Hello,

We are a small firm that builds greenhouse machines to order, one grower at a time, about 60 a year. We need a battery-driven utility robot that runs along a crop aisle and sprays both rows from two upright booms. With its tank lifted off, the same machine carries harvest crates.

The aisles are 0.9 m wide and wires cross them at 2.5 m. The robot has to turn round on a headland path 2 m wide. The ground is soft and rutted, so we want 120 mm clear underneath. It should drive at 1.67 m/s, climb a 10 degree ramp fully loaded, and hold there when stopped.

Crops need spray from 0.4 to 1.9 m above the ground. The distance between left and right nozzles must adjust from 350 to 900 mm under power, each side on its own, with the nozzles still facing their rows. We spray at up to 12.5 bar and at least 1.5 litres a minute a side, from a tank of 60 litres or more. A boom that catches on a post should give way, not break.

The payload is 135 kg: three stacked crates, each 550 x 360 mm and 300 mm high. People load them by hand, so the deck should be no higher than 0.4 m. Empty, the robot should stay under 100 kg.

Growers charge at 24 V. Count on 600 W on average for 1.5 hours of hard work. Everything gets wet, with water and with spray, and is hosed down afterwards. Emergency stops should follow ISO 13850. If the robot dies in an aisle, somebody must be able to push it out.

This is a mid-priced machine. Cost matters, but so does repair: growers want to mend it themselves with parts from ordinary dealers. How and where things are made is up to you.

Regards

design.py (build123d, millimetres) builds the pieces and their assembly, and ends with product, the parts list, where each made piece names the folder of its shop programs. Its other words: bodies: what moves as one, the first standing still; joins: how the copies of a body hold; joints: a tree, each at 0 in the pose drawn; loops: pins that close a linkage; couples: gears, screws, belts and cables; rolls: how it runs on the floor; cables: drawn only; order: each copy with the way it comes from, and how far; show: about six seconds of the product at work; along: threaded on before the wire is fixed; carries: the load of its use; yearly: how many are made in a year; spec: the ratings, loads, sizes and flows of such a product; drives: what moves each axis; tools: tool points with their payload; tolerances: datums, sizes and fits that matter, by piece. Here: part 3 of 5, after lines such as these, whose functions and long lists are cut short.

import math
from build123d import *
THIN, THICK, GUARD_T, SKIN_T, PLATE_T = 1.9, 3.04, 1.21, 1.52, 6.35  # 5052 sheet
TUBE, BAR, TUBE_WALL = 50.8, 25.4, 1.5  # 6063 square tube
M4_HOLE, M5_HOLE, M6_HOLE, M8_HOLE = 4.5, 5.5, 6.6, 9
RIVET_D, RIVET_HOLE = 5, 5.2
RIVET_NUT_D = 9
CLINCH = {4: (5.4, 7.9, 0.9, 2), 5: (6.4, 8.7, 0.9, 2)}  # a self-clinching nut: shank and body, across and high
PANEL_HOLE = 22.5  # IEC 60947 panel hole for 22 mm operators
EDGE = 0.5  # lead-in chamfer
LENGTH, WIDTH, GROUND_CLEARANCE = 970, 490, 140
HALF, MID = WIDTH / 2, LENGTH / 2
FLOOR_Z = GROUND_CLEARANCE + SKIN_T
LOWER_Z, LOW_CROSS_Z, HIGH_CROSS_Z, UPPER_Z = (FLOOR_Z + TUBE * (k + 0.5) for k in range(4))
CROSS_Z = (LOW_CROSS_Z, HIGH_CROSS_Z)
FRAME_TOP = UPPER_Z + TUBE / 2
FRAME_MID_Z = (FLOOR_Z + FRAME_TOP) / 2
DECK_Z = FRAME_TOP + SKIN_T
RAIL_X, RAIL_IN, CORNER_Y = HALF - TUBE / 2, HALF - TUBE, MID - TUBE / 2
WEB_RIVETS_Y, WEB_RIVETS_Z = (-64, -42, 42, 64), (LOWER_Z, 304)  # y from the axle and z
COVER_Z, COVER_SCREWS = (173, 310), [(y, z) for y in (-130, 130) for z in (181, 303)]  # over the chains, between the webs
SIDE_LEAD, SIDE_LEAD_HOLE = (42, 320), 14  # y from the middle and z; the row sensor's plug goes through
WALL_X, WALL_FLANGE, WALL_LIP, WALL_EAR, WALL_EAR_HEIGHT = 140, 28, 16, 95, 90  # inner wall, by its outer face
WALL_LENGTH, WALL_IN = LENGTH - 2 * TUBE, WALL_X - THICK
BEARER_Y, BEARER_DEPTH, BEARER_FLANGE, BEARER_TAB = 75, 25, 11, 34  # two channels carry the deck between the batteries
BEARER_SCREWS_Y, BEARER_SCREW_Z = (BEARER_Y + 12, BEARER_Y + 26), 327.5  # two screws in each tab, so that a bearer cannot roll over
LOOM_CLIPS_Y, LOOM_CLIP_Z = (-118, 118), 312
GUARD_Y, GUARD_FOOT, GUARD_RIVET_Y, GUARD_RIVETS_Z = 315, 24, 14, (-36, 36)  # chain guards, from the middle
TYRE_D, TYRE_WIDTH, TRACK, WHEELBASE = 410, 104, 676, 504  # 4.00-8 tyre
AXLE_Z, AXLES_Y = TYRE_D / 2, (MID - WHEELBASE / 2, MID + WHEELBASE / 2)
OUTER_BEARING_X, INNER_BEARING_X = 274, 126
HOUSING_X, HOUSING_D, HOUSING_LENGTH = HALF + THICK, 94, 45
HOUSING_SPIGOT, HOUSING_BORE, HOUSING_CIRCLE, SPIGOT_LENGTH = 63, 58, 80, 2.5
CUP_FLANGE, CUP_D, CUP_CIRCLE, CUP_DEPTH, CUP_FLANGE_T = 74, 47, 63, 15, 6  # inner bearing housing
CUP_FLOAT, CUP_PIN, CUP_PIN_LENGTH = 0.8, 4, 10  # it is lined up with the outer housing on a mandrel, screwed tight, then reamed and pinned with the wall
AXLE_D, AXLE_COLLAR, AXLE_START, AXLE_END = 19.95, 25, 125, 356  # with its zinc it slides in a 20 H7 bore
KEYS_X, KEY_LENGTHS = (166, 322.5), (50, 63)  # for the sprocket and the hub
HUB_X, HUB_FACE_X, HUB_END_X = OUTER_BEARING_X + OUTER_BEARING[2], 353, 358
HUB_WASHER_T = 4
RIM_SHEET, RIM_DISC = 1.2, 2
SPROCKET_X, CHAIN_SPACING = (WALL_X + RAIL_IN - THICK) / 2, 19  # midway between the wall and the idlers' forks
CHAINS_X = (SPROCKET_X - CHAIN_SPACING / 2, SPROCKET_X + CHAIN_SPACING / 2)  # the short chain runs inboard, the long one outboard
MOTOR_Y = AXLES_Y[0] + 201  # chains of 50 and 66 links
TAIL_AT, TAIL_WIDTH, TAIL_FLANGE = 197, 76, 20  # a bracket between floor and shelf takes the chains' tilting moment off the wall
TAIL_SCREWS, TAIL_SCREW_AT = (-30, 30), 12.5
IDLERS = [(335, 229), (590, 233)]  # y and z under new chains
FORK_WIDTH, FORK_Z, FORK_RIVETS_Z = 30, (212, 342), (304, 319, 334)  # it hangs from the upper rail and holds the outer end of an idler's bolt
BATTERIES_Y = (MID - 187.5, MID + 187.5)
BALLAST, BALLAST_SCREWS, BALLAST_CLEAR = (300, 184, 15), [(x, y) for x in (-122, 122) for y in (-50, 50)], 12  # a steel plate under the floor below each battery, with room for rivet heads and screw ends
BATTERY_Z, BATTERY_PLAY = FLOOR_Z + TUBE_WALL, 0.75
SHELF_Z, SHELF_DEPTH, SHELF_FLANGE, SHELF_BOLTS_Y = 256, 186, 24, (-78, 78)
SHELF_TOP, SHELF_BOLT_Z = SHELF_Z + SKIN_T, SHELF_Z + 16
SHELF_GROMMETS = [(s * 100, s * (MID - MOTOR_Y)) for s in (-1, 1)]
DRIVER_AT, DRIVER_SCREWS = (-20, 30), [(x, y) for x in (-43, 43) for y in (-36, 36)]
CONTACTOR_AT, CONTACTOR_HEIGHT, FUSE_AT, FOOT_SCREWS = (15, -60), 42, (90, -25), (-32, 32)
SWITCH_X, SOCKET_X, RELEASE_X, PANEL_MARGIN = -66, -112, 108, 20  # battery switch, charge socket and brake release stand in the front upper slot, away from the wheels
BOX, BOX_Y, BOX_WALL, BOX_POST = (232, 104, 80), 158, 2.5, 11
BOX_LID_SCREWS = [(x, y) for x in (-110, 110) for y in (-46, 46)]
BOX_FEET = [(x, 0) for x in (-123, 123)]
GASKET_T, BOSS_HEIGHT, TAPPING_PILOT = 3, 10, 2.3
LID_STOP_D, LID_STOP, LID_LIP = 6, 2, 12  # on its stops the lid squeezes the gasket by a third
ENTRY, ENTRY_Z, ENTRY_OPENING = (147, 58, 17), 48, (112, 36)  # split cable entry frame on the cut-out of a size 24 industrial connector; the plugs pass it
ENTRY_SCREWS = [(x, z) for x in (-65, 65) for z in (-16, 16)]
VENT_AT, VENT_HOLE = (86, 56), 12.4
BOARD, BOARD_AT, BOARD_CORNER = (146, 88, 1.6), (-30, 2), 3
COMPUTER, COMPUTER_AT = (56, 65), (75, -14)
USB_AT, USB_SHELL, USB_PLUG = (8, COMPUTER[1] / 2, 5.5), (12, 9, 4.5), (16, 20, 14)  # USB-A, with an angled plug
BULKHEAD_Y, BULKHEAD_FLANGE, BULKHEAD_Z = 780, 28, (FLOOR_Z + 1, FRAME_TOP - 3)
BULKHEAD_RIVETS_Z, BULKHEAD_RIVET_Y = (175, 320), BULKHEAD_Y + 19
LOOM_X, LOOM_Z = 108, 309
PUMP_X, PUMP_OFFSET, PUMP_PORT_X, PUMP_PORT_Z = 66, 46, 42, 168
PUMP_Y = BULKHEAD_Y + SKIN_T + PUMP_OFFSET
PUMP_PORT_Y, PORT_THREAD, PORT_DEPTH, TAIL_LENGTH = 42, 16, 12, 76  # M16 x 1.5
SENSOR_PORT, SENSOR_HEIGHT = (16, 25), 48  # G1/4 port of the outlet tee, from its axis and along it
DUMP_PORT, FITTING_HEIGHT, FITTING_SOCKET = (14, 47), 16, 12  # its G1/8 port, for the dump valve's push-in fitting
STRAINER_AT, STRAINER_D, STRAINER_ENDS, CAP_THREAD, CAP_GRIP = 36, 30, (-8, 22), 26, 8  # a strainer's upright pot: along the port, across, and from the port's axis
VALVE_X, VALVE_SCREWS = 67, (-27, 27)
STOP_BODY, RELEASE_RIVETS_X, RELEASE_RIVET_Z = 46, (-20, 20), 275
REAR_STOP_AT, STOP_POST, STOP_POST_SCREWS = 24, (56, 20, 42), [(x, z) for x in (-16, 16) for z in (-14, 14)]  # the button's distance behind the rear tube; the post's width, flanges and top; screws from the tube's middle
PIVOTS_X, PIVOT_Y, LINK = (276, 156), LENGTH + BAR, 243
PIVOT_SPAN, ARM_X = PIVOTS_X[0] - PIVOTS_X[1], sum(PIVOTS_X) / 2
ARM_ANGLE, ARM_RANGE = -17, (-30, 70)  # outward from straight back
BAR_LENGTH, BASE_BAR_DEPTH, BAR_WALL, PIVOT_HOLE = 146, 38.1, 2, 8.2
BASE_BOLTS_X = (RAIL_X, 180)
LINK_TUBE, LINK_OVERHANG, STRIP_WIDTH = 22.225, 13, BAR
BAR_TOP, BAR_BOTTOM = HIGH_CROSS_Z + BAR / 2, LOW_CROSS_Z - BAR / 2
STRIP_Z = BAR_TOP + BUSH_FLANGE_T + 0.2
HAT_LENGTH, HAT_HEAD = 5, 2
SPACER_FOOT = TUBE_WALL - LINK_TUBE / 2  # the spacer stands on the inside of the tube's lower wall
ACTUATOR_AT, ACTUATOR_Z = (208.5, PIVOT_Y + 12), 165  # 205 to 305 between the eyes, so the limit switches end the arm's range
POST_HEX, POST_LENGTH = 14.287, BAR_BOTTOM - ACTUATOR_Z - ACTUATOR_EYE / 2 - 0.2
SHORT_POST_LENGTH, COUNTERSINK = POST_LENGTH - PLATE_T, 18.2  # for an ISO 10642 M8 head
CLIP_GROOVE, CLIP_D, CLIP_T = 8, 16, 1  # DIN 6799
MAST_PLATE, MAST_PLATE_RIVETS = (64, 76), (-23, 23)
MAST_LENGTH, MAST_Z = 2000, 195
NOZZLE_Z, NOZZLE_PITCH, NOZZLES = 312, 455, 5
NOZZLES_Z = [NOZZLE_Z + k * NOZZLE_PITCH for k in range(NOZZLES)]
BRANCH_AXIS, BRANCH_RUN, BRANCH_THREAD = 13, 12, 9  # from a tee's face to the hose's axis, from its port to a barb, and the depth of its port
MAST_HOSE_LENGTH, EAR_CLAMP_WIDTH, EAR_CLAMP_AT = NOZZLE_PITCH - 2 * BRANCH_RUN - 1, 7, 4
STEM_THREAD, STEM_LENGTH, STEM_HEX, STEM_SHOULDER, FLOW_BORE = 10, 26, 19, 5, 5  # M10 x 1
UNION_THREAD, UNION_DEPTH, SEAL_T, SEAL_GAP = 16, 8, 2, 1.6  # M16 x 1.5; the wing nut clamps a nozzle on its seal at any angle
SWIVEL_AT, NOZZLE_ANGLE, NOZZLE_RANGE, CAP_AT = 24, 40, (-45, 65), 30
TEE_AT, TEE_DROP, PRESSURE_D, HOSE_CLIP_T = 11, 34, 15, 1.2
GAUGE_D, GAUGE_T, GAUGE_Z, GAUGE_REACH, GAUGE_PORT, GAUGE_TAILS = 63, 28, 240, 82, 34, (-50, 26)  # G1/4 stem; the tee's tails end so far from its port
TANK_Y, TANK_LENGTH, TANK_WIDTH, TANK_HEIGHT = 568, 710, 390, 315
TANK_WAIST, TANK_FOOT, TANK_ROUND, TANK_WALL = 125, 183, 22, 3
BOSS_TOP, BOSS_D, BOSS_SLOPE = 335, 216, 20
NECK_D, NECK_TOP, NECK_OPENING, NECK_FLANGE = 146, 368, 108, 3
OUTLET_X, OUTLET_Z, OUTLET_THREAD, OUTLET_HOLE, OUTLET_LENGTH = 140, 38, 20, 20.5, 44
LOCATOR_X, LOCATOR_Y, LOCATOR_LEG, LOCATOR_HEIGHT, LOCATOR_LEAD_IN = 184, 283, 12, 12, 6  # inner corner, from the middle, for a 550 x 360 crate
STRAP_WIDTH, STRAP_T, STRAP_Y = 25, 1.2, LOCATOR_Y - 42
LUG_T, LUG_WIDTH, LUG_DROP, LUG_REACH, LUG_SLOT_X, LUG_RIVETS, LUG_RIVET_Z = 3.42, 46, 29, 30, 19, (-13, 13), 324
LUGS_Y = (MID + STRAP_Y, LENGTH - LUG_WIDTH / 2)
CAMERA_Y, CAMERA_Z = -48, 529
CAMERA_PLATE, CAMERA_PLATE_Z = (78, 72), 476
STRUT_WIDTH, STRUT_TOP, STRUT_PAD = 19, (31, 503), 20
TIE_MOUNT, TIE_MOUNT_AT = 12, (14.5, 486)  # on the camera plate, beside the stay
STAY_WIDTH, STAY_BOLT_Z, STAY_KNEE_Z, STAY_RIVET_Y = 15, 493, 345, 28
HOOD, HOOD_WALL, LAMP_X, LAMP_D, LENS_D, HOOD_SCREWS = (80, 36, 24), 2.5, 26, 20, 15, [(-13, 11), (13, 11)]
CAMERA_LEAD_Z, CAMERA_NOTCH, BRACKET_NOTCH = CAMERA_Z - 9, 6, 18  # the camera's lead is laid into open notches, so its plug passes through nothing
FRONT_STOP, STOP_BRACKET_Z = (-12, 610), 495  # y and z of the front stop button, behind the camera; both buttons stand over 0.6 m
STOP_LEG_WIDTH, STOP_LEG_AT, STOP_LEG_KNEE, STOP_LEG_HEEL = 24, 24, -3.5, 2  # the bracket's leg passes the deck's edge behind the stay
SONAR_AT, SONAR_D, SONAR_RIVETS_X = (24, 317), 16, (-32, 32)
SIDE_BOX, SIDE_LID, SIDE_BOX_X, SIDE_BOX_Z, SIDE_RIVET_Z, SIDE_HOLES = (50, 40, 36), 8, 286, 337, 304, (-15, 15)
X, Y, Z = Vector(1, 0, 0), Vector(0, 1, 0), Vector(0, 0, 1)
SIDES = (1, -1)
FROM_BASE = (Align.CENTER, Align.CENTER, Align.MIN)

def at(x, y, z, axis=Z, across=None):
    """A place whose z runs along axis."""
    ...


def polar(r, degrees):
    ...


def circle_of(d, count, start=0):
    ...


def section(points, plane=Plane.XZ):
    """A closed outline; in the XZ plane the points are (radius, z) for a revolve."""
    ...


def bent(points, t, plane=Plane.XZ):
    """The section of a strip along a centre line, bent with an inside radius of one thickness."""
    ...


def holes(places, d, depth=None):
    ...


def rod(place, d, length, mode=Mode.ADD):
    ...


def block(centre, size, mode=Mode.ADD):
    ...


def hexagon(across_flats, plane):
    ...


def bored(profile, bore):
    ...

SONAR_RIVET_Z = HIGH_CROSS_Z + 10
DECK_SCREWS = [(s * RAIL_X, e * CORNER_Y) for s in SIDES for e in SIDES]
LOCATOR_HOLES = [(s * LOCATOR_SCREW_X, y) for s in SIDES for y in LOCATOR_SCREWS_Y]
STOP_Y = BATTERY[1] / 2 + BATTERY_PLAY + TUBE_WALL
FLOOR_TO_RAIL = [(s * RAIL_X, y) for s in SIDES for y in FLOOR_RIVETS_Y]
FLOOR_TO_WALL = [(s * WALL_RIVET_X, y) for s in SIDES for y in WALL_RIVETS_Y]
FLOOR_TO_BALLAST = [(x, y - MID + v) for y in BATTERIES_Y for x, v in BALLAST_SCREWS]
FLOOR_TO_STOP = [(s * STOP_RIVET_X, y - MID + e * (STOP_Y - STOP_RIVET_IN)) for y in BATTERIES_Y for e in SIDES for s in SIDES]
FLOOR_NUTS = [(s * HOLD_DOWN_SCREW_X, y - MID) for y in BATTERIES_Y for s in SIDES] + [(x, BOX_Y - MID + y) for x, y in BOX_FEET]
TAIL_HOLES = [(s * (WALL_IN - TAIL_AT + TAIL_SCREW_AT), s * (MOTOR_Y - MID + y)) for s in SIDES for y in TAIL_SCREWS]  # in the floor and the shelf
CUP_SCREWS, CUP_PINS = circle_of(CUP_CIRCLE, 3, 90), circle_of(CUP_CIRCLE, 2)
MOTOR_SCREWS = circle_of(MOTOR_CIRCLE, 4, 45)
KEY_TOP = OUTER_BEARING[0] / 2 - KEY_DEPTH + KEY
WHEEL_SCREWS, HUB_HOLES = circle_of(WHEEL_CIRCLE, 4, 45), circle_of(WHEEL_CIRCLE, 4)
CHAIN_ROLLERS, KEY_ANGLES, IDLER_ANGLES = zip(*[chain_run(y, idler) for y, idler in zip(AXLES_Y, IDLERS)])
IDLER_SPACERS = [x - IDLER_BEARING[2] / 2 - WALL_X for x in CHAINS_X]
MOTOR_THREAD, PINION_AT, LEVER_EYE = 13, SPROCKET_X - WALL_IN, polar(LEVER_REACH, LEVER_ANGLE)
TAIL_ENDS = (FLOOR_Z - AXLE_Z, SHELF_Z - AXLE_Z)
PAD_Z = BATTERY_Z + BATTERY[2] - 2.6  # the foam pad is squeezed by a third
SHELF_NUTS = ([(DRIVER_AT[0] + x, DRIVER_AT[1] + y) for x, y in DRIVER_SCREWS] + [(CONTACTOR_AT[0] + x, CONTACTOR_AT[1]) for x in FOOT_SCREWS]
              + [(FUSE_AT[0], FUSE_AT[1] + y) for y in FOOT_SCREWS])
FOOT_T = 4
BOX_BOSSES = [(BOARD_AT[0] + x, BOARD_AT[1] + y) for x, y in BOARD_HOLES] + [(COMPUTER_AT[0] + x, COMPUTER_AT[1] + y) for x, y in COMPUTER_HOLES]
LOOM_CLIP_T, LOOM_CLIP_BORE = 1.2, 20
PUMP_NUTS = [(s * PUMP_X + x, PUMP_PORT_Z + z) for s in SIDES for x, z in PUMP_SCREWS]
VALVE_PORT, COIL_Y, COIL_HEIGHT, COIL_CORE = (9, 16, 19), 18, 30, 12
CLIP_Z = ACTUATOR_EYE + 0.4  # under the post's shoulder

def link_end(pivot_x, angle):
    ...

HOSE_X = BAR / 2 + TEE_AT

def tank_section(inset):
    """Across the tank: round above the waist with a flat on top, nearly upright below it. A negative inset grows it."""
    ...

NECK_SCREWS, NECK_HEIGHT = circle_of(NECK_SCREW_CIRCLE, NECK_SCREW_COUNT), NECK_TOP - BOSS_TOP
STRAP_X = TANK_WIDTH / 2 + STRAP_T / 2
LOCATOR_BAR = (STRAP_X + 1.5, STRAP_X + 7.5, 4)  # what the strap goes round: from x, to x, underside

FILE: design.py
def strap_section(under, leaves_at, run):
    """A strap that lies on the tank, under from its skin, down to the height leaves_at, and from there follows run on each side."""
    with BuildSketch(Plane.XZ) as outline:
        add(tank_section(-under - STRAP_T).rotate(Axis.X, -90))
        add(tank_section(-under).rotate(Axis.X, -90), mode=Mode.SUBTRACT)
        with Locations((0, leaves_at - 1)):
            Rectangle(2 * TANK_WIDTH, 2 * TANK_HEIGHT, align=(Align.CENTER, Align.MAX), mode=Mode.SUBTRACT)
        for s in SIDES:
            ends = [Vector(s * x, z) for x, z in run]
            for a, b in zip(ends, ends[1:]):
                with Locations((a + b) / 2):
                    Rectangle((b - a).length + STRAP_T / 2, STRAP_T - 0.1, rotation=math.degrees(math.atan2(b.Y - a.Y, b.X - a.X)))
    return outline.sketch


def make_tank_strap():
    """Each end goes round a locator's bar and is sewn back."""
    outside, under = LOCATOR_BAR[1] + STRAP_T, LOCATOR_BAR[2] - STRAP_T / 2
    run = [(STRAP_X, TANK_WAIST), (STRAP_X, under), (outside, under), (outside, LOCATOR_HEIGHT + 2), (STRAP_X + 0.4, 30)]
    with BuildPart() as strap:
        extrude(strap_section(0, TANK_WAIST, run), STRAP_WIDTH / 2, both=True)
    return strap.part


def make_buckle():
    """Cam buckle on the strap, which runs along z; +x is outward."""
    with BuildPart() as buckle:
        block((4, 0, 0), (12, 33, 40))
        fillet(buckle.edges().filter_by(Axis.Y), 2)
        block((0, 0, 0), (STRAP_T, STRAP_WIDTH, 40), Mode.SUBTRACT)
        block((9, 0, -6), (4, 25, 28), Mode.SUBTRACT)
    return buckle.part


# The ratchet strap lies over the rear tank strap, and leaves the tank straight for the tie lugs.
LASH_R = TANK_WIDTH / 2 + 1.5 * STRAP_T
LASH_END = Vector(HALF + LUG_SLOT_X, 5)
LASH_ANGLE = math.degrees(math.acos(LASH_R / math.hypot(LASH_END.X, TANK_WAIST - LASH_END.Y)) - math.atan2(TANK_WAIST - LASH_END.Y, LASH_END.X))
LASH_TOP = Vector(0, TANK_WAIST) + Vector(*polar(LASH_R, LASH_ANGLE))
LASH_WAY = (LASH_TOP - LASH_END).normalized()


def make_ratchet_strap():
    outside, under, back = HALF + LUG_REACH + STRAP_T, -SKIN_T - LUG_T - STRAP_T / 2, LASH_END + LASH_WAY * 16
    run = [(LASH_TOP.X, LASH_TOP.Y), (LASH_END.X, LASH_END.Y), (LASH_END.X, under), (outside, under), (outside, 2), (back.X + 0.4, back.Y)]
    with BuildPart() as strap:
        extrude(strap_section(STRAP_T, LASH_TOP.Y, run), STRAP_WIDTH / 2, both=True)
    return strap.part


def make_ratchet():
    """The strap runs along z; +x is outward."""
    with BuildPart() as ratchet:
        extrude(section([(-5, -48), (8, -48), (16, -20), (22, 18), (22, 34), (12, 46), (-5, 46)]), 18, both=True)
        block((14, 0, 0), (20, 30, 100), Mode.SUBTRACT)
        rod(at(12, -21, 20, Y), 18, 42)
        rod(at(10, -18, -28, Y), 8, 36)
        block((0, 0, 0), (STRAP_T, STRAP_WIDTH, 100), Mode.SUBTRACT)
    return ratchet.part


# Camera and sensors

STRUT_RUN = Vector(STRUT_TOP[0] - RAIL_X, 0, STRUT_TOP[1] - HIGH_CROSS_Z)


STRUT_KNEES = [(-THICK / 2, STRUT_PAD), (CAMERA_Y + THICK / 2, STRUT_RUN.length - STRUT_PAD - 8)]


def on_strut(along):
    """A place on the strut's slanting middle."""
    low, high = (Vector(0, *knee) for knee in STRUT_KNEES)
    return at(*(low + (high - low).normalized() * (along - STRUT_PAD)), high - low, X)


def make_camera_strut():
    """Runs up z from its lower bolt, and is set forward between two slight bends."""
    length, c = STRUT_RUN.length, THICK / 2
    with BuildPart() as strut:
        line = [(-c, -10), *STRUT_KNEES, (CAMERA_Y + c, length + 10)]
        extrude(bent(line, THICK, Plane.YZ), STRUT_WIDTH / 2, both=True)
        holes([at(0, 0, 0, Y)], M6_HOLE)
        holes([at(0, 0, length, Y)], M5_HOLE)
    return strut.part


def make_camera_stay():
    """The centre strut, from the camera plate's front to the top of the cross tubes."""
    c, foot = THICK / 2, HIGH_CROSS_Z + TUBE / 2
    y = CAMERA_Y - THICK - c
    with BuildPart() as stay:
        line = [(y, STAY_BOLT_Z + 12 - foot), (y, STAY_KNEE_Z - foot), (2, c), (STAY_RIVET_Y + 12, c)]
        extrude(bent(line, THICK, Plane.YZ), STAY_WIDTH / 2, both=True)
        holes([at(0, y, STAY_BOLT_Z - foot, Y)], M5_HOLE, 5)
        holes([(0, STAY_RIVET_Y, 0)], RIVET_HOLE, 5)
    return stay.part


def make_camera_plate():
    """Lies in the XY plane: y is the height over the lens, +z is forward."""
    with BuildPart() as plate:
        with BuildSketch():
            with Locations((0, CAMERA_PLATE_Z + CAMERA_PLATE[1] / 2 - CAMERA_Z)):
                RectangleRounded(*CAMERA_PLATE, 3)
        extrude(amount=THICK)
        holes([(s * STRUT_TOP[0], STRUT_TOP[1] - CAMERA_Z) for s in SIDES] + [(0, STAY_BOLT_Z - CAMERA_Z)], M5_HOLE)
        holes([(s * STRUT_TOP[0], CAMERA_PLATE_Z + 7 - CAMERA_Z) for s in SIDES], M4_HOLE)
        holes(HOOD_SCREWS, 3.4)
        with BuildSketch():
            SlotCenterPoint((0, CAMERA_PLATE[1] / 2), (0, CAMERA_LEAD_Z - CAMERA_Z), CAMERA_NOTCH)
        extrude(amount=THICK, mode=Mode.SUBTRACT)
    return plate.part


STOP_BRACKET_Y = CAMERA_Y + THICK


def make_stop_bracket():
    """Held by the struts' upper bolts, it stands on the stay's foot, so that its leg takes a blow on the button down to the cross tube. Its origin is under the button."""
    c, (y0, z0) = THICK / 2, FRONT_STOP
    y, foot, half, leg = STOP_BRACKET_Y - y0, HIGH_CROSS_Z + TUBE / 2 + THICK - z0, CAMERA_PLATE[0] / 2, STOP_LEG_WIDTH / 2
    with BuildPart() as bracket:
        extrude(bent([(y + c, STOP_BRACKET_Z - z0), (y + c, -c), (0, -c)], THICK, Plane.YZ), half, both=True)
        extrude(section([(-half, 0), (half, 0), (leg, STOP_LEG_AT - 3 * THICK), (-leg, STOP_LEG_AT - 3 * THICK)], Plane.XY), THICK, -Z)
        line = [(0, -c), (STOP_LEG_AT, -c), (STOP_LEG_KNEE - y0, STAY_KNEE_Z - z0), (STOP_LEG_HEEL - y0, foot + c), (STAY_RIVET_Y + 12 - y0, foot + c)]
        extrude(bent(line, THICK, Plane.YZ), leg, both=True)
        holes([(0, 0)], PANEL_HOLE, THICK)
        holes([at(s * STRUT_TOP[0], y, STRUT_TOP[1] - z0, Y) for s in SIDES], M5_HOLE, 5)
        holes([(0, STAY_RIVET_Y - y0, foot)], RIVET_HOLE, 5)
        block((0, y, (STOP_BRACKET_Z - z0) / 2), (BRACKET_NOTCH, 6 * THICK, z0 - STOP_BRACKET_Z), Mode.SUBTRACT)  # room for the stay's nut and the camera's lead
    return bracket.part


def make_camera_hood():
    w, h, d = HOOD
    with BuildPart() as hood:
        with BuildSketch(Plane.YZ) as outline:
            Polygon((-15, 0), (h - 15, 0), (h - 15, d + 4), (12, d + 4), (12, d), (-15, d), align=None)
            fillet(outline.vertices().group_by(Axis.X)[-1].sort_by(Axis.Y)[-1], 7)
        extrude(amount=w / 2, both=True)
        block((0, 0, (d - HOOD_WALL) / 2), (w - 2 * HOOD_WALL, 30 - 2 * HOOD_WALL, d - HOOD_WALL), Mode.SUBTRACT)
        block((0, 12, (d - 8) / 2), (w - 2 * HOOD_WALL, 12, d - 8), Mode.SUBTRACT)
        for x, y in HOOD_SCREWS:
            block((x, y + 3, d / 2 - 1), (7.5, 13, d - 2))
        holes(HOOD_SCREWS, TAPPING_PILOT, 9)
        holes([(s * LAMP_X, 0, d) for s in SIDES], LAMP_D + 0.4, 3.5)
        holes([(0, 0, d)], LENS_D + 0.4, 3.5)
    return hood.part


def make_camera():
    d = HOOD[2]
    with BuildPart() as camera:
        block((0, -2.5, (d - HOOD_WALL) / 2), (74, 19, d - HOOD_WALL))
        rod((0, 0, 2), LENS_D, d)
        for s in SIDES:
            rod((s * LAMP_X, 0, 2), LAMP_D, d - 1)
            revolve(section([(s * LAMP_X + 4, d + 1), (s * LAMP_X + 5, d - 2), (s * LAMP_X + 8.5, d + 1)]), Axis((s * LAMP_X, 0, 0), Z), mode=Mode.SUBTRACT)
    return camera.part


CLIP_AT, CLIP_LENGTH = 80, 20  # along the left strut
RADIO_AT = (27, 15, 8)  # under the hood's plastic roof


def make_radio():
    with BuildPart() as radio:
        Box(16, 6, 14)
    return radio.part


def make_lead_clip():
    """Grips the strut's edges, and holds the camera lead behind it."""
    with BuildPart() as clip:
        block((0, 2.5, 0), (STRUT_WIDTH + 4, THICK + 9, CLIP_LENGTH))
        fillet(clip.edges().filter_by(Axis.Z), 2)
        block((0, 0, 0), (STRUT_WIDTH, THICK, CLIP_LENGTH), Mode.SUBTRACT)
        block((0, -3, 0), (STRUT_WIDTH - 1.2, 4, CLIP_LENGTH), Mode.SUBTRACT)
        holes([(0, THICK / 2 + 2.4)], 5)
    return clip.part


def make_tie_mount():
    with BuildPart() as mount:
        Box(TIE_MOUNT, TIE_MOUNT, 1.2, align=FROM_BASE)
        Box(7, 7, 4, align=FROM_BASE)
        block((0, 0, 2), (4, TIE_MOUNT, 1.6), Mode.SUBTRACT)
    return mount.part


def make_lead_coupling():
    return bored([(2.8, -16), (4, -10), (4.5, -10), (4.5, -0.4), (4, 0), (4.5, 0.4), (4.5, 10), (4, 10), (2.8, 16)], 4.2)


def make_sonar_plate():
    """Lies in the XY plane: y is the height over its rivets, +z is forward."""
    u, v = SONAR_AT[0], SONAR_AT[1] - SONAR_RIVET_Z
    with BuildPart() as plate:
        with BuildSketch() as outline:
            Polygon((-42, -10), (42, -10), (42, v + 15), (u - 18, v + 15), (u - 18, 12), (-42, 12), align=None)
            fillet(outline.vertices(), 3)
        extrude(amount=THIN)
        holes([(x, 0) for x in SONAR_RIVETS_X], RIVET_HOLE)
        holes([(u, v)], SONAR_D + 0.4)
    return plate.part


def make_sonar():
    with BuildPart() as sonar:
        revolve(section([(0, -18), (SONAR_D / 2, -18), (SONAR_D / 2, 0), (10, 0), (10, 2), (8, 3), (0, 3)]), Axis.Z)
    return sonar.part


def make_sensor_bracket():
    """Its origin is on the upper rail, between its rivets."""
    c, x, z = THIN / 2, SIDE_BOX_X - HALF - THIN / 2, SIDE_BOX_Z - SIDE_RIVET_Z
    with BuildPart() as bracket:
        extrude(bent([(c, -8), (c, 13), (x, 13), (x, z + 18)], THIN), SIDE_BOX[0] / 2, both=True)
        holes([at(0, y, 0, X) for y in SIDE_HOLES], RIVET_HOLE, 4)
        holes([at(x, y, z, X) for y in SIDE_HOLES], M4_HOLE, 4)
    return bracket.part


def make_row_sensor():
    """Looks along +z at the crop row."""
    w, d, h = SIDE_BOX
    with BuildPart() as sensor:
        block((0, 0, d / 2), (w, h, d))
        fillet(sensor.edges().filter_by(Axis.Z), 3)
        with BuildSketch(Plane.XZ.offset(SIDE_LID - h / 2)):  # the lid's seam
            with Locations((0, d / 2)):
                Rectangle(w, d)
                Rectangle(w - 1, d - 1, mode=Mode.SUBTRACT)
        extrude(amount=0.8, mode=Mode.SUBTRACT)
        holes([(s * 12, 0, d) for s in SIDES], 16, 2)
        holes([(x, 0) for x in SIDE_HOLES], 4, 10)
    return sensor.part


# Fasteners

HEADS = {"cap": {4: (7, 4), 5: (8.5, 5), 6: (10, 6), 8: (13, 8)}, "button": {4: (7.6, 2.2), 5: (9.5, 2.75), 6: (10.5, 3.3)}}
HEX_KEY, SPANNER = {"cap": {4: 3, 5: 4, 6: 5, 8: 6}, "button": {4: 2.5, 5: 3, 6: 4, 8: 5}}, {4: 7, 5: 8, 6: 10, 8: 13}

def make_screw(kind, d, length):
    head, height = HEADS[kind][d]
    crown = [(head / 2, height * 0.9), (head * 0.45, height)] if kind == "cap" else [(head / 2, height * 0.15), (head * 0.45, height * 0.4), (head * 0.21, height)]
    with BuildPart() as screw:
        revolve(section([(0, -length), (d / 2 - EDGE, -length), (d / 2, EDGE - length), (d / 2, 0), (head / 2, 0), *crown, (0, height)]), Axis.Z)
        extrude(hexagon(HEX_KEY[kind][d], Plane.XY.offset(height)), -0.55 * height, mode=Mode.SUBTRACT)
    return screw.part


def make_hex_bolt(length):
    with BuildPart() as bolt:
        revolve(section([(0, -length), (3.4, -length), (4, 0.6 - length), (4, 0), (0, 0)]), Axis.Z)
        extrude(hexagon(SPANNER[8], Plane.XY), 5.3)
    return bolt.part


def make_coach_bolt(length):
    """Its square neck slides in a slot, and keeps it from turning."""
    with BuildPart() as bolt:
        revolve(section([(0, -length), (3.4, -length), (4, 0.6 - length), (4, 0), (9, 0), (9, 0.8), (7, 2.4), (3.5, 3.7), (0, 4)]), Axis.Z)
        block((0, 0, -1.4), (8.4, 8.4, 2.8))
    return bolt.part


SUNK_HEAD = {8: 17.9}


def make_sunk_screw(d, length):
    r, head = d / 2, SUNK_HEAD[d] / 2
    with BuildPart() as screw:
        revolve(section([(0, -length), (0.8 * r, -length), (r, 0.2 * r - length), (r, r - head), (head, 0), (0, 0)]), Axis.Z)
        extrude(hexagon(HEX_KEY["button"][d], Plane.XY), -0.75 * r, mode=Mode.SUBTRACT)
    return screw.part


def make_dowel():
    with BuildPart() as pin:
        rod((0, 0, 0), CUP_PIN, CUP_PIN_LENGTH)
        chamfer(pin.edges().filter_by(GeomType.CIRCLE), 0.4)
    return pin.part


def make_lock_nut(d):
    hex_height, height = {4: (3.2, 5), 5: (4.7, 6.2), 6: (5.2, 7), 8: (6.8, 9.2)}[d]
    with BuildPart() as nut:
        extrude(hexagon(SPANNER[d], Plane.XY), hex_height)
        rod((0, 0, 0), SPANNER[d] * 0.9, height)
        Hole(d / 2)
    return nut.part


def make_set_screw(d, length):
    with BuildPart() as screw:
        rod((0, 0, -length), d, length)
        extrude(hexagon(d / 2, Plane.XY), -0.4 * length, mode=Mode.SUBTRACT)
    return screw.part


def make_tapping_screw():
    with BuildPart() as screw:
        revolve(section([(0, -9.5), (0.3, -9.5), (1.45, -7.2), (1.45, 0), (2.75, 0), (2.75, 1.4), (1.8, 2.4), (0, 2.4)]), Axis.Z)
    return screw.part


def make_rivet(grip):
    r = RIVET_D / 2
    with BuildPart() as rivet:
        revolve(section([(0, 3), (2.6, 2.2), (4.4, 0), (r, 0), (r, -grip), (4.4, -grip), (2.6, -grip - 2.2), (0, -grip - 3)]), Axis.Z)
    return rivet.part


def make_rivet_nut():
    with BuildPart() as nut:
        rod((0, 0, -13), RIVET_NUT_D, 13)
        Hole(3)
    return nut.part


def make_clinch_nut(d):
    with BuildPart() as nut:
        shank, body, depth, height = CLINCH[d]
        rod((0, 0, -depth), shank, depth)
        rod((0, 0, 0), body, height)
        Hole(d / 2)
    return nut.part


# Where each copy stands

TURNS = [Location(), Pos(0, LENGTH, 0) * Rot(0, 0, 180)]  # the right side is the left one turned about the middle
CORNERS = [(s * RAIL_X, MID + e * CORNER_Y) for e in (-1, 1) for s in SIDES]
REAR_WALL_Y = LENGTH - TUBE - THICK


def both_sides(*places):
    return [turn * place for turn in TURNS for place in places]


def across(x, y, z=AXLE_Z, angle=0):
    return at(x, y, z, X, Y) * Rot(0, 0, angle)


def on_axles(x, *spots, keyed=True):
    """Left front, left rear, right rear, right front: the first of each side is next to its gearmotor."""
    return both_sides(*[across(x, y, angle=key * keyed) * spot for y, key in zip(AXLES_Y, KEY_ANGLES) for spot in spots or [Location()]])


def on(places, *spots):
    return [place * spot for place in places for spot in spots]


def link_place(s, pivot_x):
    middle = (link_end(pivot_x, ARM_ANGLE) + Vector(pivot_x, PIVOT_Y)) / 2
    return Pos(s * middle.X, middle.Y, FRAME_MID_Z) * Rot(0, 0, -s * ARM_ANGLE)


def bar_sleeves(s):
    """Four in the base bars, then four in the end bars."""
    upright_at = [(x, PIVOT_Y, z) for z in CROSS_Z for x in PIVOTS_X] + [(link_end(x, ARM_ANGLE).X, END.Y, z) for z in CROSS_Z for x in PIVOTS_X]
    return [Pos(s * x, y, z) * Rot(0, (90 - 90 * s) * (y == PIVOT_Y), 0) * Pos(0, 0, BAR_WALL - BAR / 2) for x, y, z in upright_at]


END = link_end(ARM_X, ARM_ANGLE)
RAM_END = link_end(PIVOTS_X[0], ARM_ANGLE)
RAM_WAY = (RAM_END - Vector(*ACTUATOR_AT)).normalized()
MAST_Y = END.Y + BAR + THICK
LINKS = [link_place(s, x) for s in SIDES for x in PIVOTS_X]
PIVOTS = [(s * p.X, p.Y) for s in SIDES for x in PIVOTS_X for p in (Vector(x, PIVOT_Y), link_end(x, ARM_ANGLE))]  # base, end, base, end
RAM_PIVOTS = (1, 5)
POSTS = [(s * x, y) for s in SIDES for x, y in (ACTUATOR_AT, (RAM_END.X, RAM_END.Y))]
BOOMS = [Pos(s * END.X, MAST_Y, 0) * Rot(0, 0, 90 - 90 * s) for s in SIDES]
STATIONS = on(BOOMS, *[at(BAR / 2, 0, z, X, -Z) for z in NOZZLES_Z])
HEADS_AT = on(STATIONS, Pos(0, 0, STEM_LENGTH + SEAL_GAP + SWIVEL_AT) * Rot(0, -NOZZLE_ANGLE, 0))
BRANCHES = on(STATIONS, Pos(0, 0, -TUBE_WALL))
MAST_HOSES = on(BOOMS, *[Pos(BAR / 2 - TUBE_WALL - BRANCH_AXIS, 0, z + (NOZZLE_PITCH - MAST_HOSE_LENGTH) / 2) for z in NOZZLES_Z[:-1]])
SHELF, CONTROL_BOX, BULKHEAD = Pos(0, MID, SHELF_TOP), Pos(0, BOX_Y, FLOOR_Z), Pos(0, BULKHEAD_Y, 0)
MOTORS = both_sides(across(WALL_IN, MOTOR_Y))
TAIL_BRACKETS = on(MOTORS, Pos(0, 0, -TAIL_AT))
ADJUSTERS = on(TAIL_BRACKETS, at(*LEVER_EYE, -CLINCH[5][3], -Z))
IDLER_SLOTS = both_sides(*[across(WALL_X, y, z) for y, z in IDLERS])
FORKS = both_sides(*[across(RAIL_IN - THICK, y, 0) for y, _ in IDLERS])
BEARERS = both_sides(Pos(0, MID - BEARER_Y, FRAME_TOP))
PINIONS = both_sides(across(SPROCKET_X, MOTOR_Y, angle=90))
COVERS = both_sides(across(HALF, MID))
PUMPS = [Pos(s * PUMP_X, PUMP_Y, PUMP_PORT_Z) for s in SIDES]
TAILS, STRAINERS = (on(PUMPS, at(e * PUMP_PORT_X, PUMP_PORT_Y - PORT_DEPTH, 0, Y, Z)) for e in (-1, 1))
VALVES = [Pos(s * VALVE_X, LENGTH, HIGH_CROSS_Z) for s in SIDES]
GAUGE_TEE = BOOMS[0] * Pos(HOSE_X, 0, GAUGE_Z)
GUARDS = both_sides(*[Pos(WALL_X, MID + e * GUARD_Y, FRAME_MID_Z) * Rot(90 - 90 * e, 0, 0) for e in SIDES])
LOOM_CLIPS = both_sides(*[Pos(WALL_IN, MID + y, LOOM_CLIP_Z) for y in LOOM_CLIPS_Y])
OVER_Z, FUSED_X = 330, (-16, CONTACTOR_AT[0] + 11)  # the board's two supply leads pass over the front battery
LUGS_AT = [Pos(s * HALF, y, FRAME_TOP) * Rot(0, 0, 90 - 90 * s) for s in SIDES for y in LUGS_Y]
CAMERA_PLATE_AT = at(0, CAMERA_Y, CAMERA_Z, -Y, X)
CAMERA_BOLTS = [(s * STRUT_TOP[0], STRUT_TOP[1] - CAMERA_Z) for s in SIDES]
STRUT_WAYS = [Vector(s * STRUT_RUN.X, 0, STRUT_RUN.Z).normalized() for s in SIDES]
STRUTS = [at(s * RAIL_X, 0, HIGH_CROSS_Z, way, Y.cross(way)) for s, way in zip(SIDES, STRUT_WAYS)]
SWITCH_PANEL, REAR_STOP, STOP_BRACKET = at(0, TUBE + THIN, UPPER_Z, -Y, X), Pos(0, LENGTH + REAR_STOP_AT, FRONT_STOP[1]), Pos(0, *FRONT_STOP)
ENTRY_FRAME, COMPUTER_PLACE = CONTROL_BOX * at(0, -BOX[1] / 2, ENTRY_Z, -Y, X), CONTROL_BOX * Pos(*COMPUTER_AT, BOSS_HEIGHT)
BASE_BOLTS = [(s * x, z) for s in SIDES for x in BASE_BOLTS_X for z in CROSS_Z]
FRONT_BOLTS = [(s * RAIL_X, z) for z in CROSS_Z for s in SIDES]
RELEASE_PLATE = Pos(RELEASE_X, 0, 0) * SWITCH_PANEL
CAMERA_LEAD = [Vector(178, -5, 200), Vector(198, -5, 250)]  # across the front tubes
COUPLING_AT = CAMERA_LEAD[0] + (CAMERA_LEAD[1] - CAMERA_LEAD[0]) * 0.35
TANK = Pos(0, TANK_Y, DECK_Z)
LID_Z = BOX[2] + LID_STOP
RATCHET_AT = LASH_END + LASH_WAY * 72

PLACES = {
    "Floor": [Pos(0, MID, GROUND_CLEARANCE)],
    "Deck": [Pos(0, MID, FRAME_TOP)],
    "Lower rail": both_sides(Pos(RAIL_X, MID, LOWER_Z)),
    "Upper rail left": [Pos(RAIL_X, MID, UPPER_Z)],
    "Upper rail right": [Pos(-RAIL_X, MID, UPPER_Z)],
    "Front lower tube": [Pos(0, TUBE / 2, LOW_CROSS_Z)],
    "Front upper tube": [Pos(0, TUBE / 2, HIGH_CROSS_Z)],
    "Rear lower tube": [Pos(0, LENGTH - TUBE / 2, LOW_CROSS_Z)],
    "Rear upper tube": [Pos(0, LENGTH - TUBE / 2, HIGH_CROSS_Z)],
    "Crush sleeve": [at(x, TUBE_WALL, z, Y, X) for x, z in FRONT_BOLTS] + [at(x, LENGTH - TUBE_WALL, z, -Y, X) for x, z in BASE_BOLTS],
    "Side web": on_axles(HALF, keyed=False),
    "Inner wall": both_sides(Pos(WALL_X, MID, FLOOR_Z)),
    "Deck bearer": BEARERS,
    "Bearer screw, thread lock": on(BEARERS, *[at(s * (WALL_IN - SKIN_T), BEARER_Y - y, BEARER_SCREW_Z - FRAME_TOP, X * -s) for s in SIDES for y in BEARER_SCREWS_Y]),
    "Bearer nut": both_sides(*[across(WALL_X, MID + e * y, BEARER_SCREW_Z) for e in SIDES for y in BEARER_SCREWS_Y]),
    "Chain guard": GUARDS,
    "Guard rivet": on(GUARDS, *[at(GUARD_T, GUARD_RIVET_Y, z, X) for z in GUARD_RIVETS_Z]),
    "Chain cover": COVERS,
    "Cover rivet nut": on(COVERS, *[Pos(y, z - AXLE_Z) for y, z in COVER_SCREWS]),
    "Cover screw, thread lock": on(COVERS, *[Pos(y, z - AXLE_Z, GUARD_T) for y, z in COVER_SCREWS]),
    "Tie lug": LUGS_AT,
    "Lower corner screw": [at(x, y, LOWER_Z + TUBE / 2 - TUBE_WALL, -Z, X) for x, y in CORNERS],
    "Lower corner nut": [at(x, y, LOWER_Z + TUBE / 2 + TUBE_WALL, Z, X) for x, y in CORNERS],
    "Upper corner screw": [at(x, y, UPPER_Z - TUBE / 2 + TUBE_WALL, Z, X) for x, y in CORNERS],
    "Upper corner nut": [at(x, y, UPPER_Z - TUBE / 2 - TUBE_WALL, -Z, X) for x, y in CORNERS],
    "Front bolt": [at(x, -THICK * (z == HIGH_CROSS_Z), z, -Y) for x, z in FRONT_BOLTS],
    "Front nut": [at(x, TUBE + THICK, z, Y) for x, z in FRONT_BOLTS],
    "Floor rivet": [at(x, MID + y, GROUND_CLEARANCE, -Z) for x, y in FLOOR_TO_RAIL + FLOOR_TO_STOP],
    "Wall rivet": [at(x, MID + y, GROUND_CLEARANCE, -Z) for x, y in FLOOR_TO_WALL],
    "Lower web rivet": on_axles(HOUSING_X, *[Pos(y, WEB_RIVETS_Z[0] - AXLE_Z) for y in WEB_RIVETS_Y], keyed=False),
    "Upper web rivet": on_axles(HOUSING_X, *[Pos(y, WEB_RIVETS_Z[1] - AXLE_Z) for y in WEB_RIVETS_Y], keyed=False),
    "Lug rivet": on(LUGS_AT, *[at(LUG_T, y, LUG_RIVET_Z - FRAME_TOP, X) for y in LUG_RIVETS]),
    "Rail rivet nut": [Pos(x, MID + y, FRAME_TOP) for x, y in DECK_SCREWS + LOCATOR_HOLES],
    "Deck screw, thread lock": [Pos(x, MID + y, DECK_Z) for x, y in DECK_SCREWS],
    "Floor nut": [at(x, MID + y, GROUND_CLEARANCE, -Z) for x, y in FLOOR_NUTS],

    "Bearing housing": on_axles(HOUSING_X, keyed=False),
    "Housing screw, thread lock": on_axles(HALF, *[at(u, v, -TUBE_WALL * (v < -1), -Z) for u, v in circle_of(HOUSING_CIRCLE, 4)], keyed=False),
    "Wheel bearing outer ring": on_axles(OUTER_BEARING_X),
    "Wheel bearing inner ring": on_axles(OUTER_BEARING_X),
    "Circlip": on_axles(HUB_X + 0.05),
    "Bearing cup": on_axles(WALL_IN, keyed=False),
    "Cup screw": on_axles(WALL_IN - CUP_FLANGE_T, *[at(u, v, 0, -Z) for u, v in CUP_SCREWS], keyed=False),
    "Cup nut": on_axles(WALL_X, *[Pos(u, v) for u, v in CUP_SCREWS], keyed=False),
    "Cup pin": on_axles(WALL_IN - CUP_FLANGE_T, *[Pos(u, v) for u, v in CUP_PINS], keyed=False),
    "Tail bearing outer ring": on_axles(INNER_BEARING_X),
    "Tail bearing inner ring": on_axles(INNER_BEARING_X),
    "Axle": on_axles(AXLE_START),
    "Key": on_axles(KEYS_X[0]),
    "Hub key": on_axles(KEYS_X[1]),
    "Hub": on_axles(HUB_X),
    "Hub washer": on_axles(HUB_END_X),
    "Hub screw, thread lock": on_axles(HUB_END_X + HUB_WASHER_T),
    "Rim": on_axles(TRACK / 2),
    "Tyre": [across(s * TRACK / 2, MID - s * e * WHEELBASE / 2) for s in SIDES for e in SIDES],
    "Wheel screw, thread lock": on_axles(HUB_FACE_X + RIM_DISC, *[Pos(u, v) for u, v in WHEEL_SCREWS]),

    "Gearmotor": MOTORS,
    "Gearmotor shaft": on(MOTORS, Rot(0, 0, 90)),
    "Gearmotor screw, thread lock": on(MOTORS, *[Pos(u, v, THICK) for u, v in MOTOR_SCREWS]),
    "Tail bracket": TAIL_BRACKETS,
    "Tail nut": on(TAIL_BRACKETS, *[at(u, v + s * THIN, TAIL_SCREW_AT, Y * s) for v, s in zip(TAIL_ENDS, SIDES) for u in TAIL_SCREWS], at(*LEVER_EYE, 0, -Z)),
    "Tail screw, thread lock": [at(x, MID + y, z, Z * -s) for z, s in zip((GROUND_CLEARANCE, SHELF_TOP), SIDES) for x, y in TAIL_HOLES],
    "Cable adjuster": ADJUSTERS,
    "Motor sprocket": PINIONS,
    "Motor set screw": on(PINIONS, at(KEY_TOP + 5, 0, 0, X)),
    "Axle sprocket": [place * Rot(180 * (k % 2), 0, 0) for k, place in enumerate(on_axles(SPROCKET_X))],
    "Set screw": on_axles(SPROCKET_X, at(KEY_TOP + 6, 0, 0, X)),
    "Short chain": both_sides(across(CHAINS_X[0], MOTOR_Y)),
    "Long chain": both_sides(across(CHAINS_X[1], MOTOR_Y)),
    "Idler": both_sides(*[across(x, y, z, angle) for x, (y, z), angle in zip(CHAINS_X, IDLERS, IDLER_ANGLES)]),
    "Idler inner ring": [slot * Pos(0, 0, IDLER_SPACERS[k % 2]) for k, slot in enumerate(IDLER_SLOTS)],
    **{name: [slot * (Location() if k % 2 == inboard else at(0, 0, RAIL_IN - THICK - WALL_X, -Z)) for k, slot in enumerate(IDLER_SLOTS)]
       for inboard, name in enumerate(("Short idler spacer", "Long idler spacer"))},
    "Idler bolt": on(IDLER_SLOTS, at(0, 0, -THICK, -Z)),
    "Idler fork": FORKS,
    "Fork rivet": on(FORKS, *[at(0, z, 0, -Z) for z in FORK_RIVETS_Z]),
    "Idler washer": on(IDLER_SLOTS, Pos(0, 0, RAIL_IN - WALL_X)),
    "Idler nut": on(IDLER_SLOTS, Pos(0, 0, RAIL_IN - WALL_X + 2)),

    "Battery": both_sides(Pos(0, BATTERIES_Y[0], BATTERY_Z)),
    "Ballast": [Pos(0, y, GROUND_CLEARANCE - BALLAST[2]) for y in BATTERIES_Y],
    "Ballast screw, thread lock": [Pos(x, MID + y, FLOOR_Z) for x, y in FLOOR_TO_BALLAST],
    "Battery stop": [Pos(0, y + e * STOP_Y, FLOOR_Z) * Rot(0, 0, 90 + 90 * e) for y in BATTERIES_Y for e in SIDES],
    "Battery pad": [Pos(0, y, PAD_Z) for y in BATTERIES_Y],
    "Battery hold-down": [Pos(0, y, FLOOR_Z) for y in BATTERIES_Y],
    "Hold-down screw, thread lock": [Pos(x, MID + y, FLOOR_Z + THIN) for x, y in FLOOR_NUTS[:4]],
    "Shelf": [Pos(0, MID, SHELF_Z)],
    "Shelf bolt": both_sides(*[at(WALL_IN - SKIN_T, MID + y, SHELF_BOLT_Z, -X) for y in SHELF_BOLTS_Y]),
    "Shelf nut": both_sides(*[at(WALL_X, MID + y, SHELF_BOLT_Z, X) for y in SHELF_BOLTS_Y]),
    "Shelf clinch nut": on([SHELF], *[at(x, y, -SKIN_T, -Z) for x, y in SHELF_NUTS]),
    "Shelf screw": on([SHELF], *[Pos(x, y, FOOT_T) for x, y in SHELF_NUTS]),
    "Grommet": on([SHELF], *[Pos(x, y, -SKIN_T) for x, y in SHELF_GROMMETS]) + [at(s * LOOM_X, BULKHEAD_Y, LOOM_Z, Y) for s in SIDES],
    "Wall grommet": both_sides(across(WALL_IN, MID + SIDE_LEAD[0], SIDE_LEAD[1])),
    "Rail grommet": both_sides(*[at(RAIL_X + s * (TUBE / 2 - TUBE_WALL), MID + SIDE_LEAD[0], SIDE_LEAD[1], X * s) for s in SIDES]),
    "Loom clip": LOOM_CLIPS,
    "Clip rivet": on(LOOM_CLIPS, at(-LOOM_CLIP_T, 0, 0, -X)),
    "Power lead fuse": [at(FUSED_X[0], 320, OVER_Z, Y)],
    "Logic lead fuse": [at(FUSED_X[1], 320, OVER_Z, Y)],
    "Wheel driver": [SHELF * Pos(*DRIVER_AT)],
    "Contactor": [SHELF * Pos(*CONTACTOR_AT)],
    "Main fuse": [SHELF * Pos(*FUSE_AT)],
    "Switch panel": [SWITCH_PANEL],
    "Battery switch": [SWITCH_PANEL * Pos(SWITCH_X, 0, THIN)],
    "Charge socket": [SWITCH_PANEL * Pos(SOCKET_X, 0, THIN)],
    "Release plate": [RELEASE_PLATE],
    "Stop post": [Pos(0, LENGTH, HIGH_CROSS_Z)],
    "Stop post screw, thread lock": [at(x, LENGTH + THICK, HIGH_CROSS_Z + z, Y) for x, z in STOP_POST_SCREWS],
    "Stop post grommet": [at(0, LENGTH, UPPER_Z, Y)],
    "Brake release": [RELEASE_PLATE * Pos(0, 0, THIN)],
    "Stop bracket": [STOP_BRACKET],
    "Stop button": [REAR_STOP, STOP_BRACKET],
    "Panel nut": on([SWITCH_PANEL], *[at(x, 0, 0, -Z) for x in (SWITCH_X, SOCKET_X)]) + [REAR_STOP * at(0, 0, -THICK, -Z), STOP_BRACKET * at(0, 0, -THICK, -Z), RELEASE_PLATE * at(0, 0, 0, -Z)],
    "Panel rivet": ([at(x, TUBE + THIN, SONAR_RIVET_Z, Y) for x in (SWITCH_X, SOCKET_X)]
                    + [at(RELEASE_X + x, TUBE + THIN, RELEASE_RIVET_Z, Y) for x in RELEASE_RIVETS_X]),
    "Control box": [CONTROL_BOX],
    "Box screw, thread lock": on([CONTROL_BOX], *[Pos(x, y, FOOT_T) for x, y in BOX_FEET]),
    "Box gasket": [CONTROL_BOX * Pos(0, 0, BOX[2])],
    "Box lid": [CONTROL_BOX * Pos(0, 0, LID_Z)],
    "Lid screw": on([CONTROL_BOX], *[Pos(x, y, LID_Z + THIN) for x, y in BOX_LID_SCREWS]),
    "Cable entry frame": [ENTRY_FRAME],
    "Frame screw": on([ENTRY_FRAME], *[Pos(u, v, ENTRY[2]) for u, v in ENTRY_SCREWS]),
    "Frame nut": on([ENTRY_FRAME], *[at(u, v, -BOX_WALL, -Z) for u, v in ENTRY_SCREWS]),
    "Vent nut": [CONTROL_BOX * at(VENT_AT[0], BOX_WALL - BOX[1] / 2, VENT_AT[1], Y, Z)],
    "Box vent": [CONTROL_BOX * at(VENT_AT[0], -BOX[1] / 2, VENT_AT[1], -Y, Z)],
    "Control board": [CONTROL_BOX * Pos(*BOARD_AT, BOSS_HEIGHT)],
    "Vision computer": [COMPUTER_PLACE],
    "Camera plug": [COMPUTER_PLACE * Pos(USB_AT)],
    "Board screw": on([CONTROL_BOX], *[Pos(x, y, BOSS_HEIGHT + BOARD[2]) for x, y in BOX_BOSSES]),

    "Bulkhead": [BULKHEAD],
    "Bulkhead rivet": [at(s * (WALL_IN - SKIN_T), BULKHEAD_RIVET_Y, z, -X * s) for s in SIDES for z in BULKHEAD_RIVETS_Z],
    "Pump nut": [at(x, BULKHEAD_Y, z, -Y) for x, z in PUMP_NUTS],
    "Pump screw": [at(x, BULKHEAD_Y + SKIN_T + 5, z, Y) for x, z in PUMP_NUTS],
    "Pump": PUMPS,
    "Strainer": STRAINERS,
    "Strainer cap": on(STRAINERS, at(STRAINER_ENDS[0], 0, STRAINER_AT, -X)),
    "Hose tail": TAILS,
    "Pressure sensor": on(TAILS, at(SENSOR_PORT[0], 0, SENSOR_PORT[1], X)),
    "Inlet clamp": on(STATIONS[::NOZZLES], at(TEE_DROP, 0, TEE_AT, -X)),
    "Hose clamp": on(STRAINERS + TAILS, at(0, 0, TAIL_LENGTH, -Z)) + on([TANK], *[at(s * OUTLET_X, TANK_LENGTH / 2 + OUTLET_LENGTH, OUTLET_Z, -Y) for s in SIDES]),
    "Tube fitting": (on(STRAINERS, at(STRAINER_ENDS[1], 0, STRAINER_AT, X, Y)) + on(TAILS, at(DUMP_PORT[0], 0, DUMP_PORT[1], X, Y))
                     + [valve * Pos(e * VALVE_PORT[0], *VALVE_PORT[1:]) * Rot(0, 0, 90) for e in SIDES for valve in VALVES]),
    "Dump valve": VALVES,
    "Dump valve coil": VALVES,
    "Rear rivet nut": on(VALVES, *[at(x, 0, 0, Y) for x in VALVE_SCREWS]) + [at(x, LENGTH, HIGH_CROSS_Z + z, Y) for x, z in STOP_POST_SCREWS],
    "Valve screw": on(VALVES, *[at(x, 3, 0, Y) for x in VALVE_SCREWS]),

    "Base bar": [Pos(s * ARM_X, PIVOT_Y, z) * Rot(0, 90 - 90 * s, 0) for s in SIDES for z in CROSS_Z],
    "Base sleeve": [at(x, LENGTH + BASE_BAR_DEPTH - BAR_WALL, z, -Y, X) for x, z in BASE_BOLTS],
    "End sleeve": [at(s * END.X, END.Y - BAR / 2 + BAR_WALL, z, Y, X) for s in SIDES for z in CROSS_Z],
    "Bar sleeve": [place for s in SIDES for place in bar_sleeves(s)],
    "Base bolt": [at(x, LENGTH + BASE_BAR_DEPTH, z, Y) for x, z in BASE_BOLTS],
    "Base nut": [at(x, REAR_WALL_Y, z, -Y) for x, z in BASE_BOLTS],
    "Link tube": LINKS,
    "Link strip": on(LINKS, Pos(0, 0, STRIP_Z - FRAME_MID_Z)),
    "Link spacer": on(LINKS, Pos(0, 0, SPACER_FOOT)),
    "Link bolt": on(LINKS, Pos(0, 0, STRIP_Z + THICK - FRAME_MID_Z)),
    "Link nut": on(LINKS, at(0, 0, -LINK_TUBE / 2, -Z)),
    "Pivot bush": on(LINKS, *[at(0, e * LINK / 2, z, way) for e in SIDES for z, way in ((-LINK_TUBE / 2, Z), (LINK_TUBE / 2, -Z), (STRIP_Z - FRAME_MID_Z, Z))]),
    "Pivot sleeve": [Pos(x, y, FRAME_MID_Z - BAR / 2) for x, y in PIVOTS],
    "Pivot cap": [Pos(x, y, BAR_TOP) for x, y in PIVOTS],
    "Pivot bolt": [Pos(x, y, BAR_TOP + HAT_LENGTH + HAT_HEAD) for x, y in PIVOTS],
    "Pivot nut": [at(x, y, BAR_BOTTOM - PLATE_T * (k % 2 == 0), -Z) for k, (x, y) in enumerate(PIVOTS) if k not in RAM_PIVOTS],
    "Actuator plate left": [Pos(ARM_X, PIVOT_Y, BAR_BOTTOM - PLATE_T)],
    "Actuator plate right": [Pos(-ARM_X, PIVOT_Y, BAR_BOTTOM - PLATE_T)],
    "Actuator post": [Pos(x, y, BAR_BOTTOM) for x, y in POSTS[1::2]],
    "Short post": [Pos(x, y, BAR_BOTTOM - PLATE_T) for x, y in POSTS[::2]],
    "Post screw": [Pos(x, y, BAR_BOTTOM - (COUNTERSINK - SUNK_HEAD[8]) / 2) for x, y in POSTS[::2]],
    "Post clip": [Pos(x, y, BAR_BOTTOM - POST_LENGTH - CLIP_Z - CLIP_T) * Rot(0, 0, -90) for x, y in POSTS],
    "Actuator": [at(s * ACTUATOR_AT[0], ACTUATOR_AT[1], ACTUATOR_Z, Z * s, (s * RAM_WAY.Y, -RAM_WAY.X, 0)) for s in SIDES],
    "Actuator rod": [at(s * RAM_END.X, RAM_END.Y, ACTUATOR_Z, Z * s, (s * RAM_WAY.Y, -RAM_WAY.X, 0)) for s in SIDES],
    "End bar": [Pos(s * END.X, END.Y, z) for s in SIDES for z in CROSS_Z],
    "Mast plate": [at(s * END.X, END.Y + BAR / 2, FRAME_MID_Z, Y, X) for s in SIDES],
    "Plate rivet": [at(s * END.X + x, END.Y + BAR / 2 + THICK, z, Y) for s in SIDES for x in MAST_PLATE_RIVETS for z in CROSS_Z],
    "Mast": on(BOOMS, Pos(0, 0, MAST_Z)),
    "Mast sleeve": on(BOOMS, *[at(0, BAR / 2 - TUBE_WALL, z, -Y, X) for z in CROSS_Z]),
    "Mast cap": on(BOOMS, Pos(0, 0, MAST_Z + MAST_LENGTH)),
    "Mast bolt": [at(s * END.X, MAST_Y + BAR / 2 + HOSE_CLIP_T * (z == LOW_CROSS_Z), z, Y) for s in SIDES for z in CROSS_Z],
    "Mast nut": [at(s * END.X, END.Y - BAR / 2, z, -Y) for s in SIDES for z in CROSS_Z],
    "Mast elbow": [place * Rot(0, 0, 180 * (k % NOZZLES == 0)) for k, place in enumerate(BRANCHES) if k % NOZZLES in (0, NOZZLES - 1)],
    "Mast tee": [place for k, place in enumerate(BRANCHES) if 0 < k % NOZZLES < NOZZLES - 1],
    "Mast hose": MAST_HOSES,
    "Ear clamp": on(MAST_HOSES, Pos(0, 0, EAR_CLAMP_AT), Pos(0, 0, MAST_HOSE_LENGTH - EAR_CLAMP_AT - EAR_CLAMP_WIDTH)),
    "Stem O-ring": on(STATIONS, Pos(0, 0, -TUBE_WALL / 2)),
    "Inlet tee": STATIONS[::NOZZLES],
    "Nozzle stem": [place for k, place in enumerate(STATIONS) if k % NOZZLES],
    "Nozzle seal": on(STATIONS, Pos(0, 0, STEM_LENGTH)),
    "Nozzle nut": on(STATIONS, Pos(0, 0, STEM_LENGTH)),
    "Nozzle body": on(STATIONS, Pos(0, 0, STEM_LENGTH + SEAL_GAP)),
    "Nozzle swivel": HEADS_AT,
    "Nozzle cap": on(HEADS_AT, Pos(0, 0, CAP_AT)),

    "Hose clip": [Pos(s * END.X, MAST_Y, LOW_CROSS_Z) * Rot(0, 90 - 90 * s, 0) for s in SIDES],
    "Gauge tee": [GAUGE_TEE],
    "Gauge clamp": on([GAUGE_TEE], *[at(0, 0, z, Z * s) for z, s in zip(GAUGE_TAILS, SIDES)]),
    "Pressure gauge": [GAUGE_TEE * Pos(GAUGE_REACH, 0)],
    "Gauge dial": [GAUGE_TEE * Pos(GAUGE_REACH, 0)],

    "Tank": [TANK],
    "Filler neck": [TANK * Pos(0, 0, BOSS_TOP)],
    "Neck screw": on([TANK], *[Pos(x, y, BOSS_TOP + NECK_FLANGE) for x, y in NECK_SCREWS]),
    "Neck washer": on([TANK], *[at(x, y, BOSS_TOP - TANK_WALL, -Z) for x, y in NECK_SCREWS]),
    "Neck nut": on([TANK], *[at(x, y, BOSS_TOP - TANK_WALL - 0.8, -Z) for x, y in NECK_SCREWS]),
    "Tank lid": [TANK * Pos(0, 0, NECK_TOP)],
    "Tank outlet": on([TANK], *[at(s * OUTLET_X, TANK_LENGTH / 2, OUTLET_Z, Y, -X) for s in SIDES]),
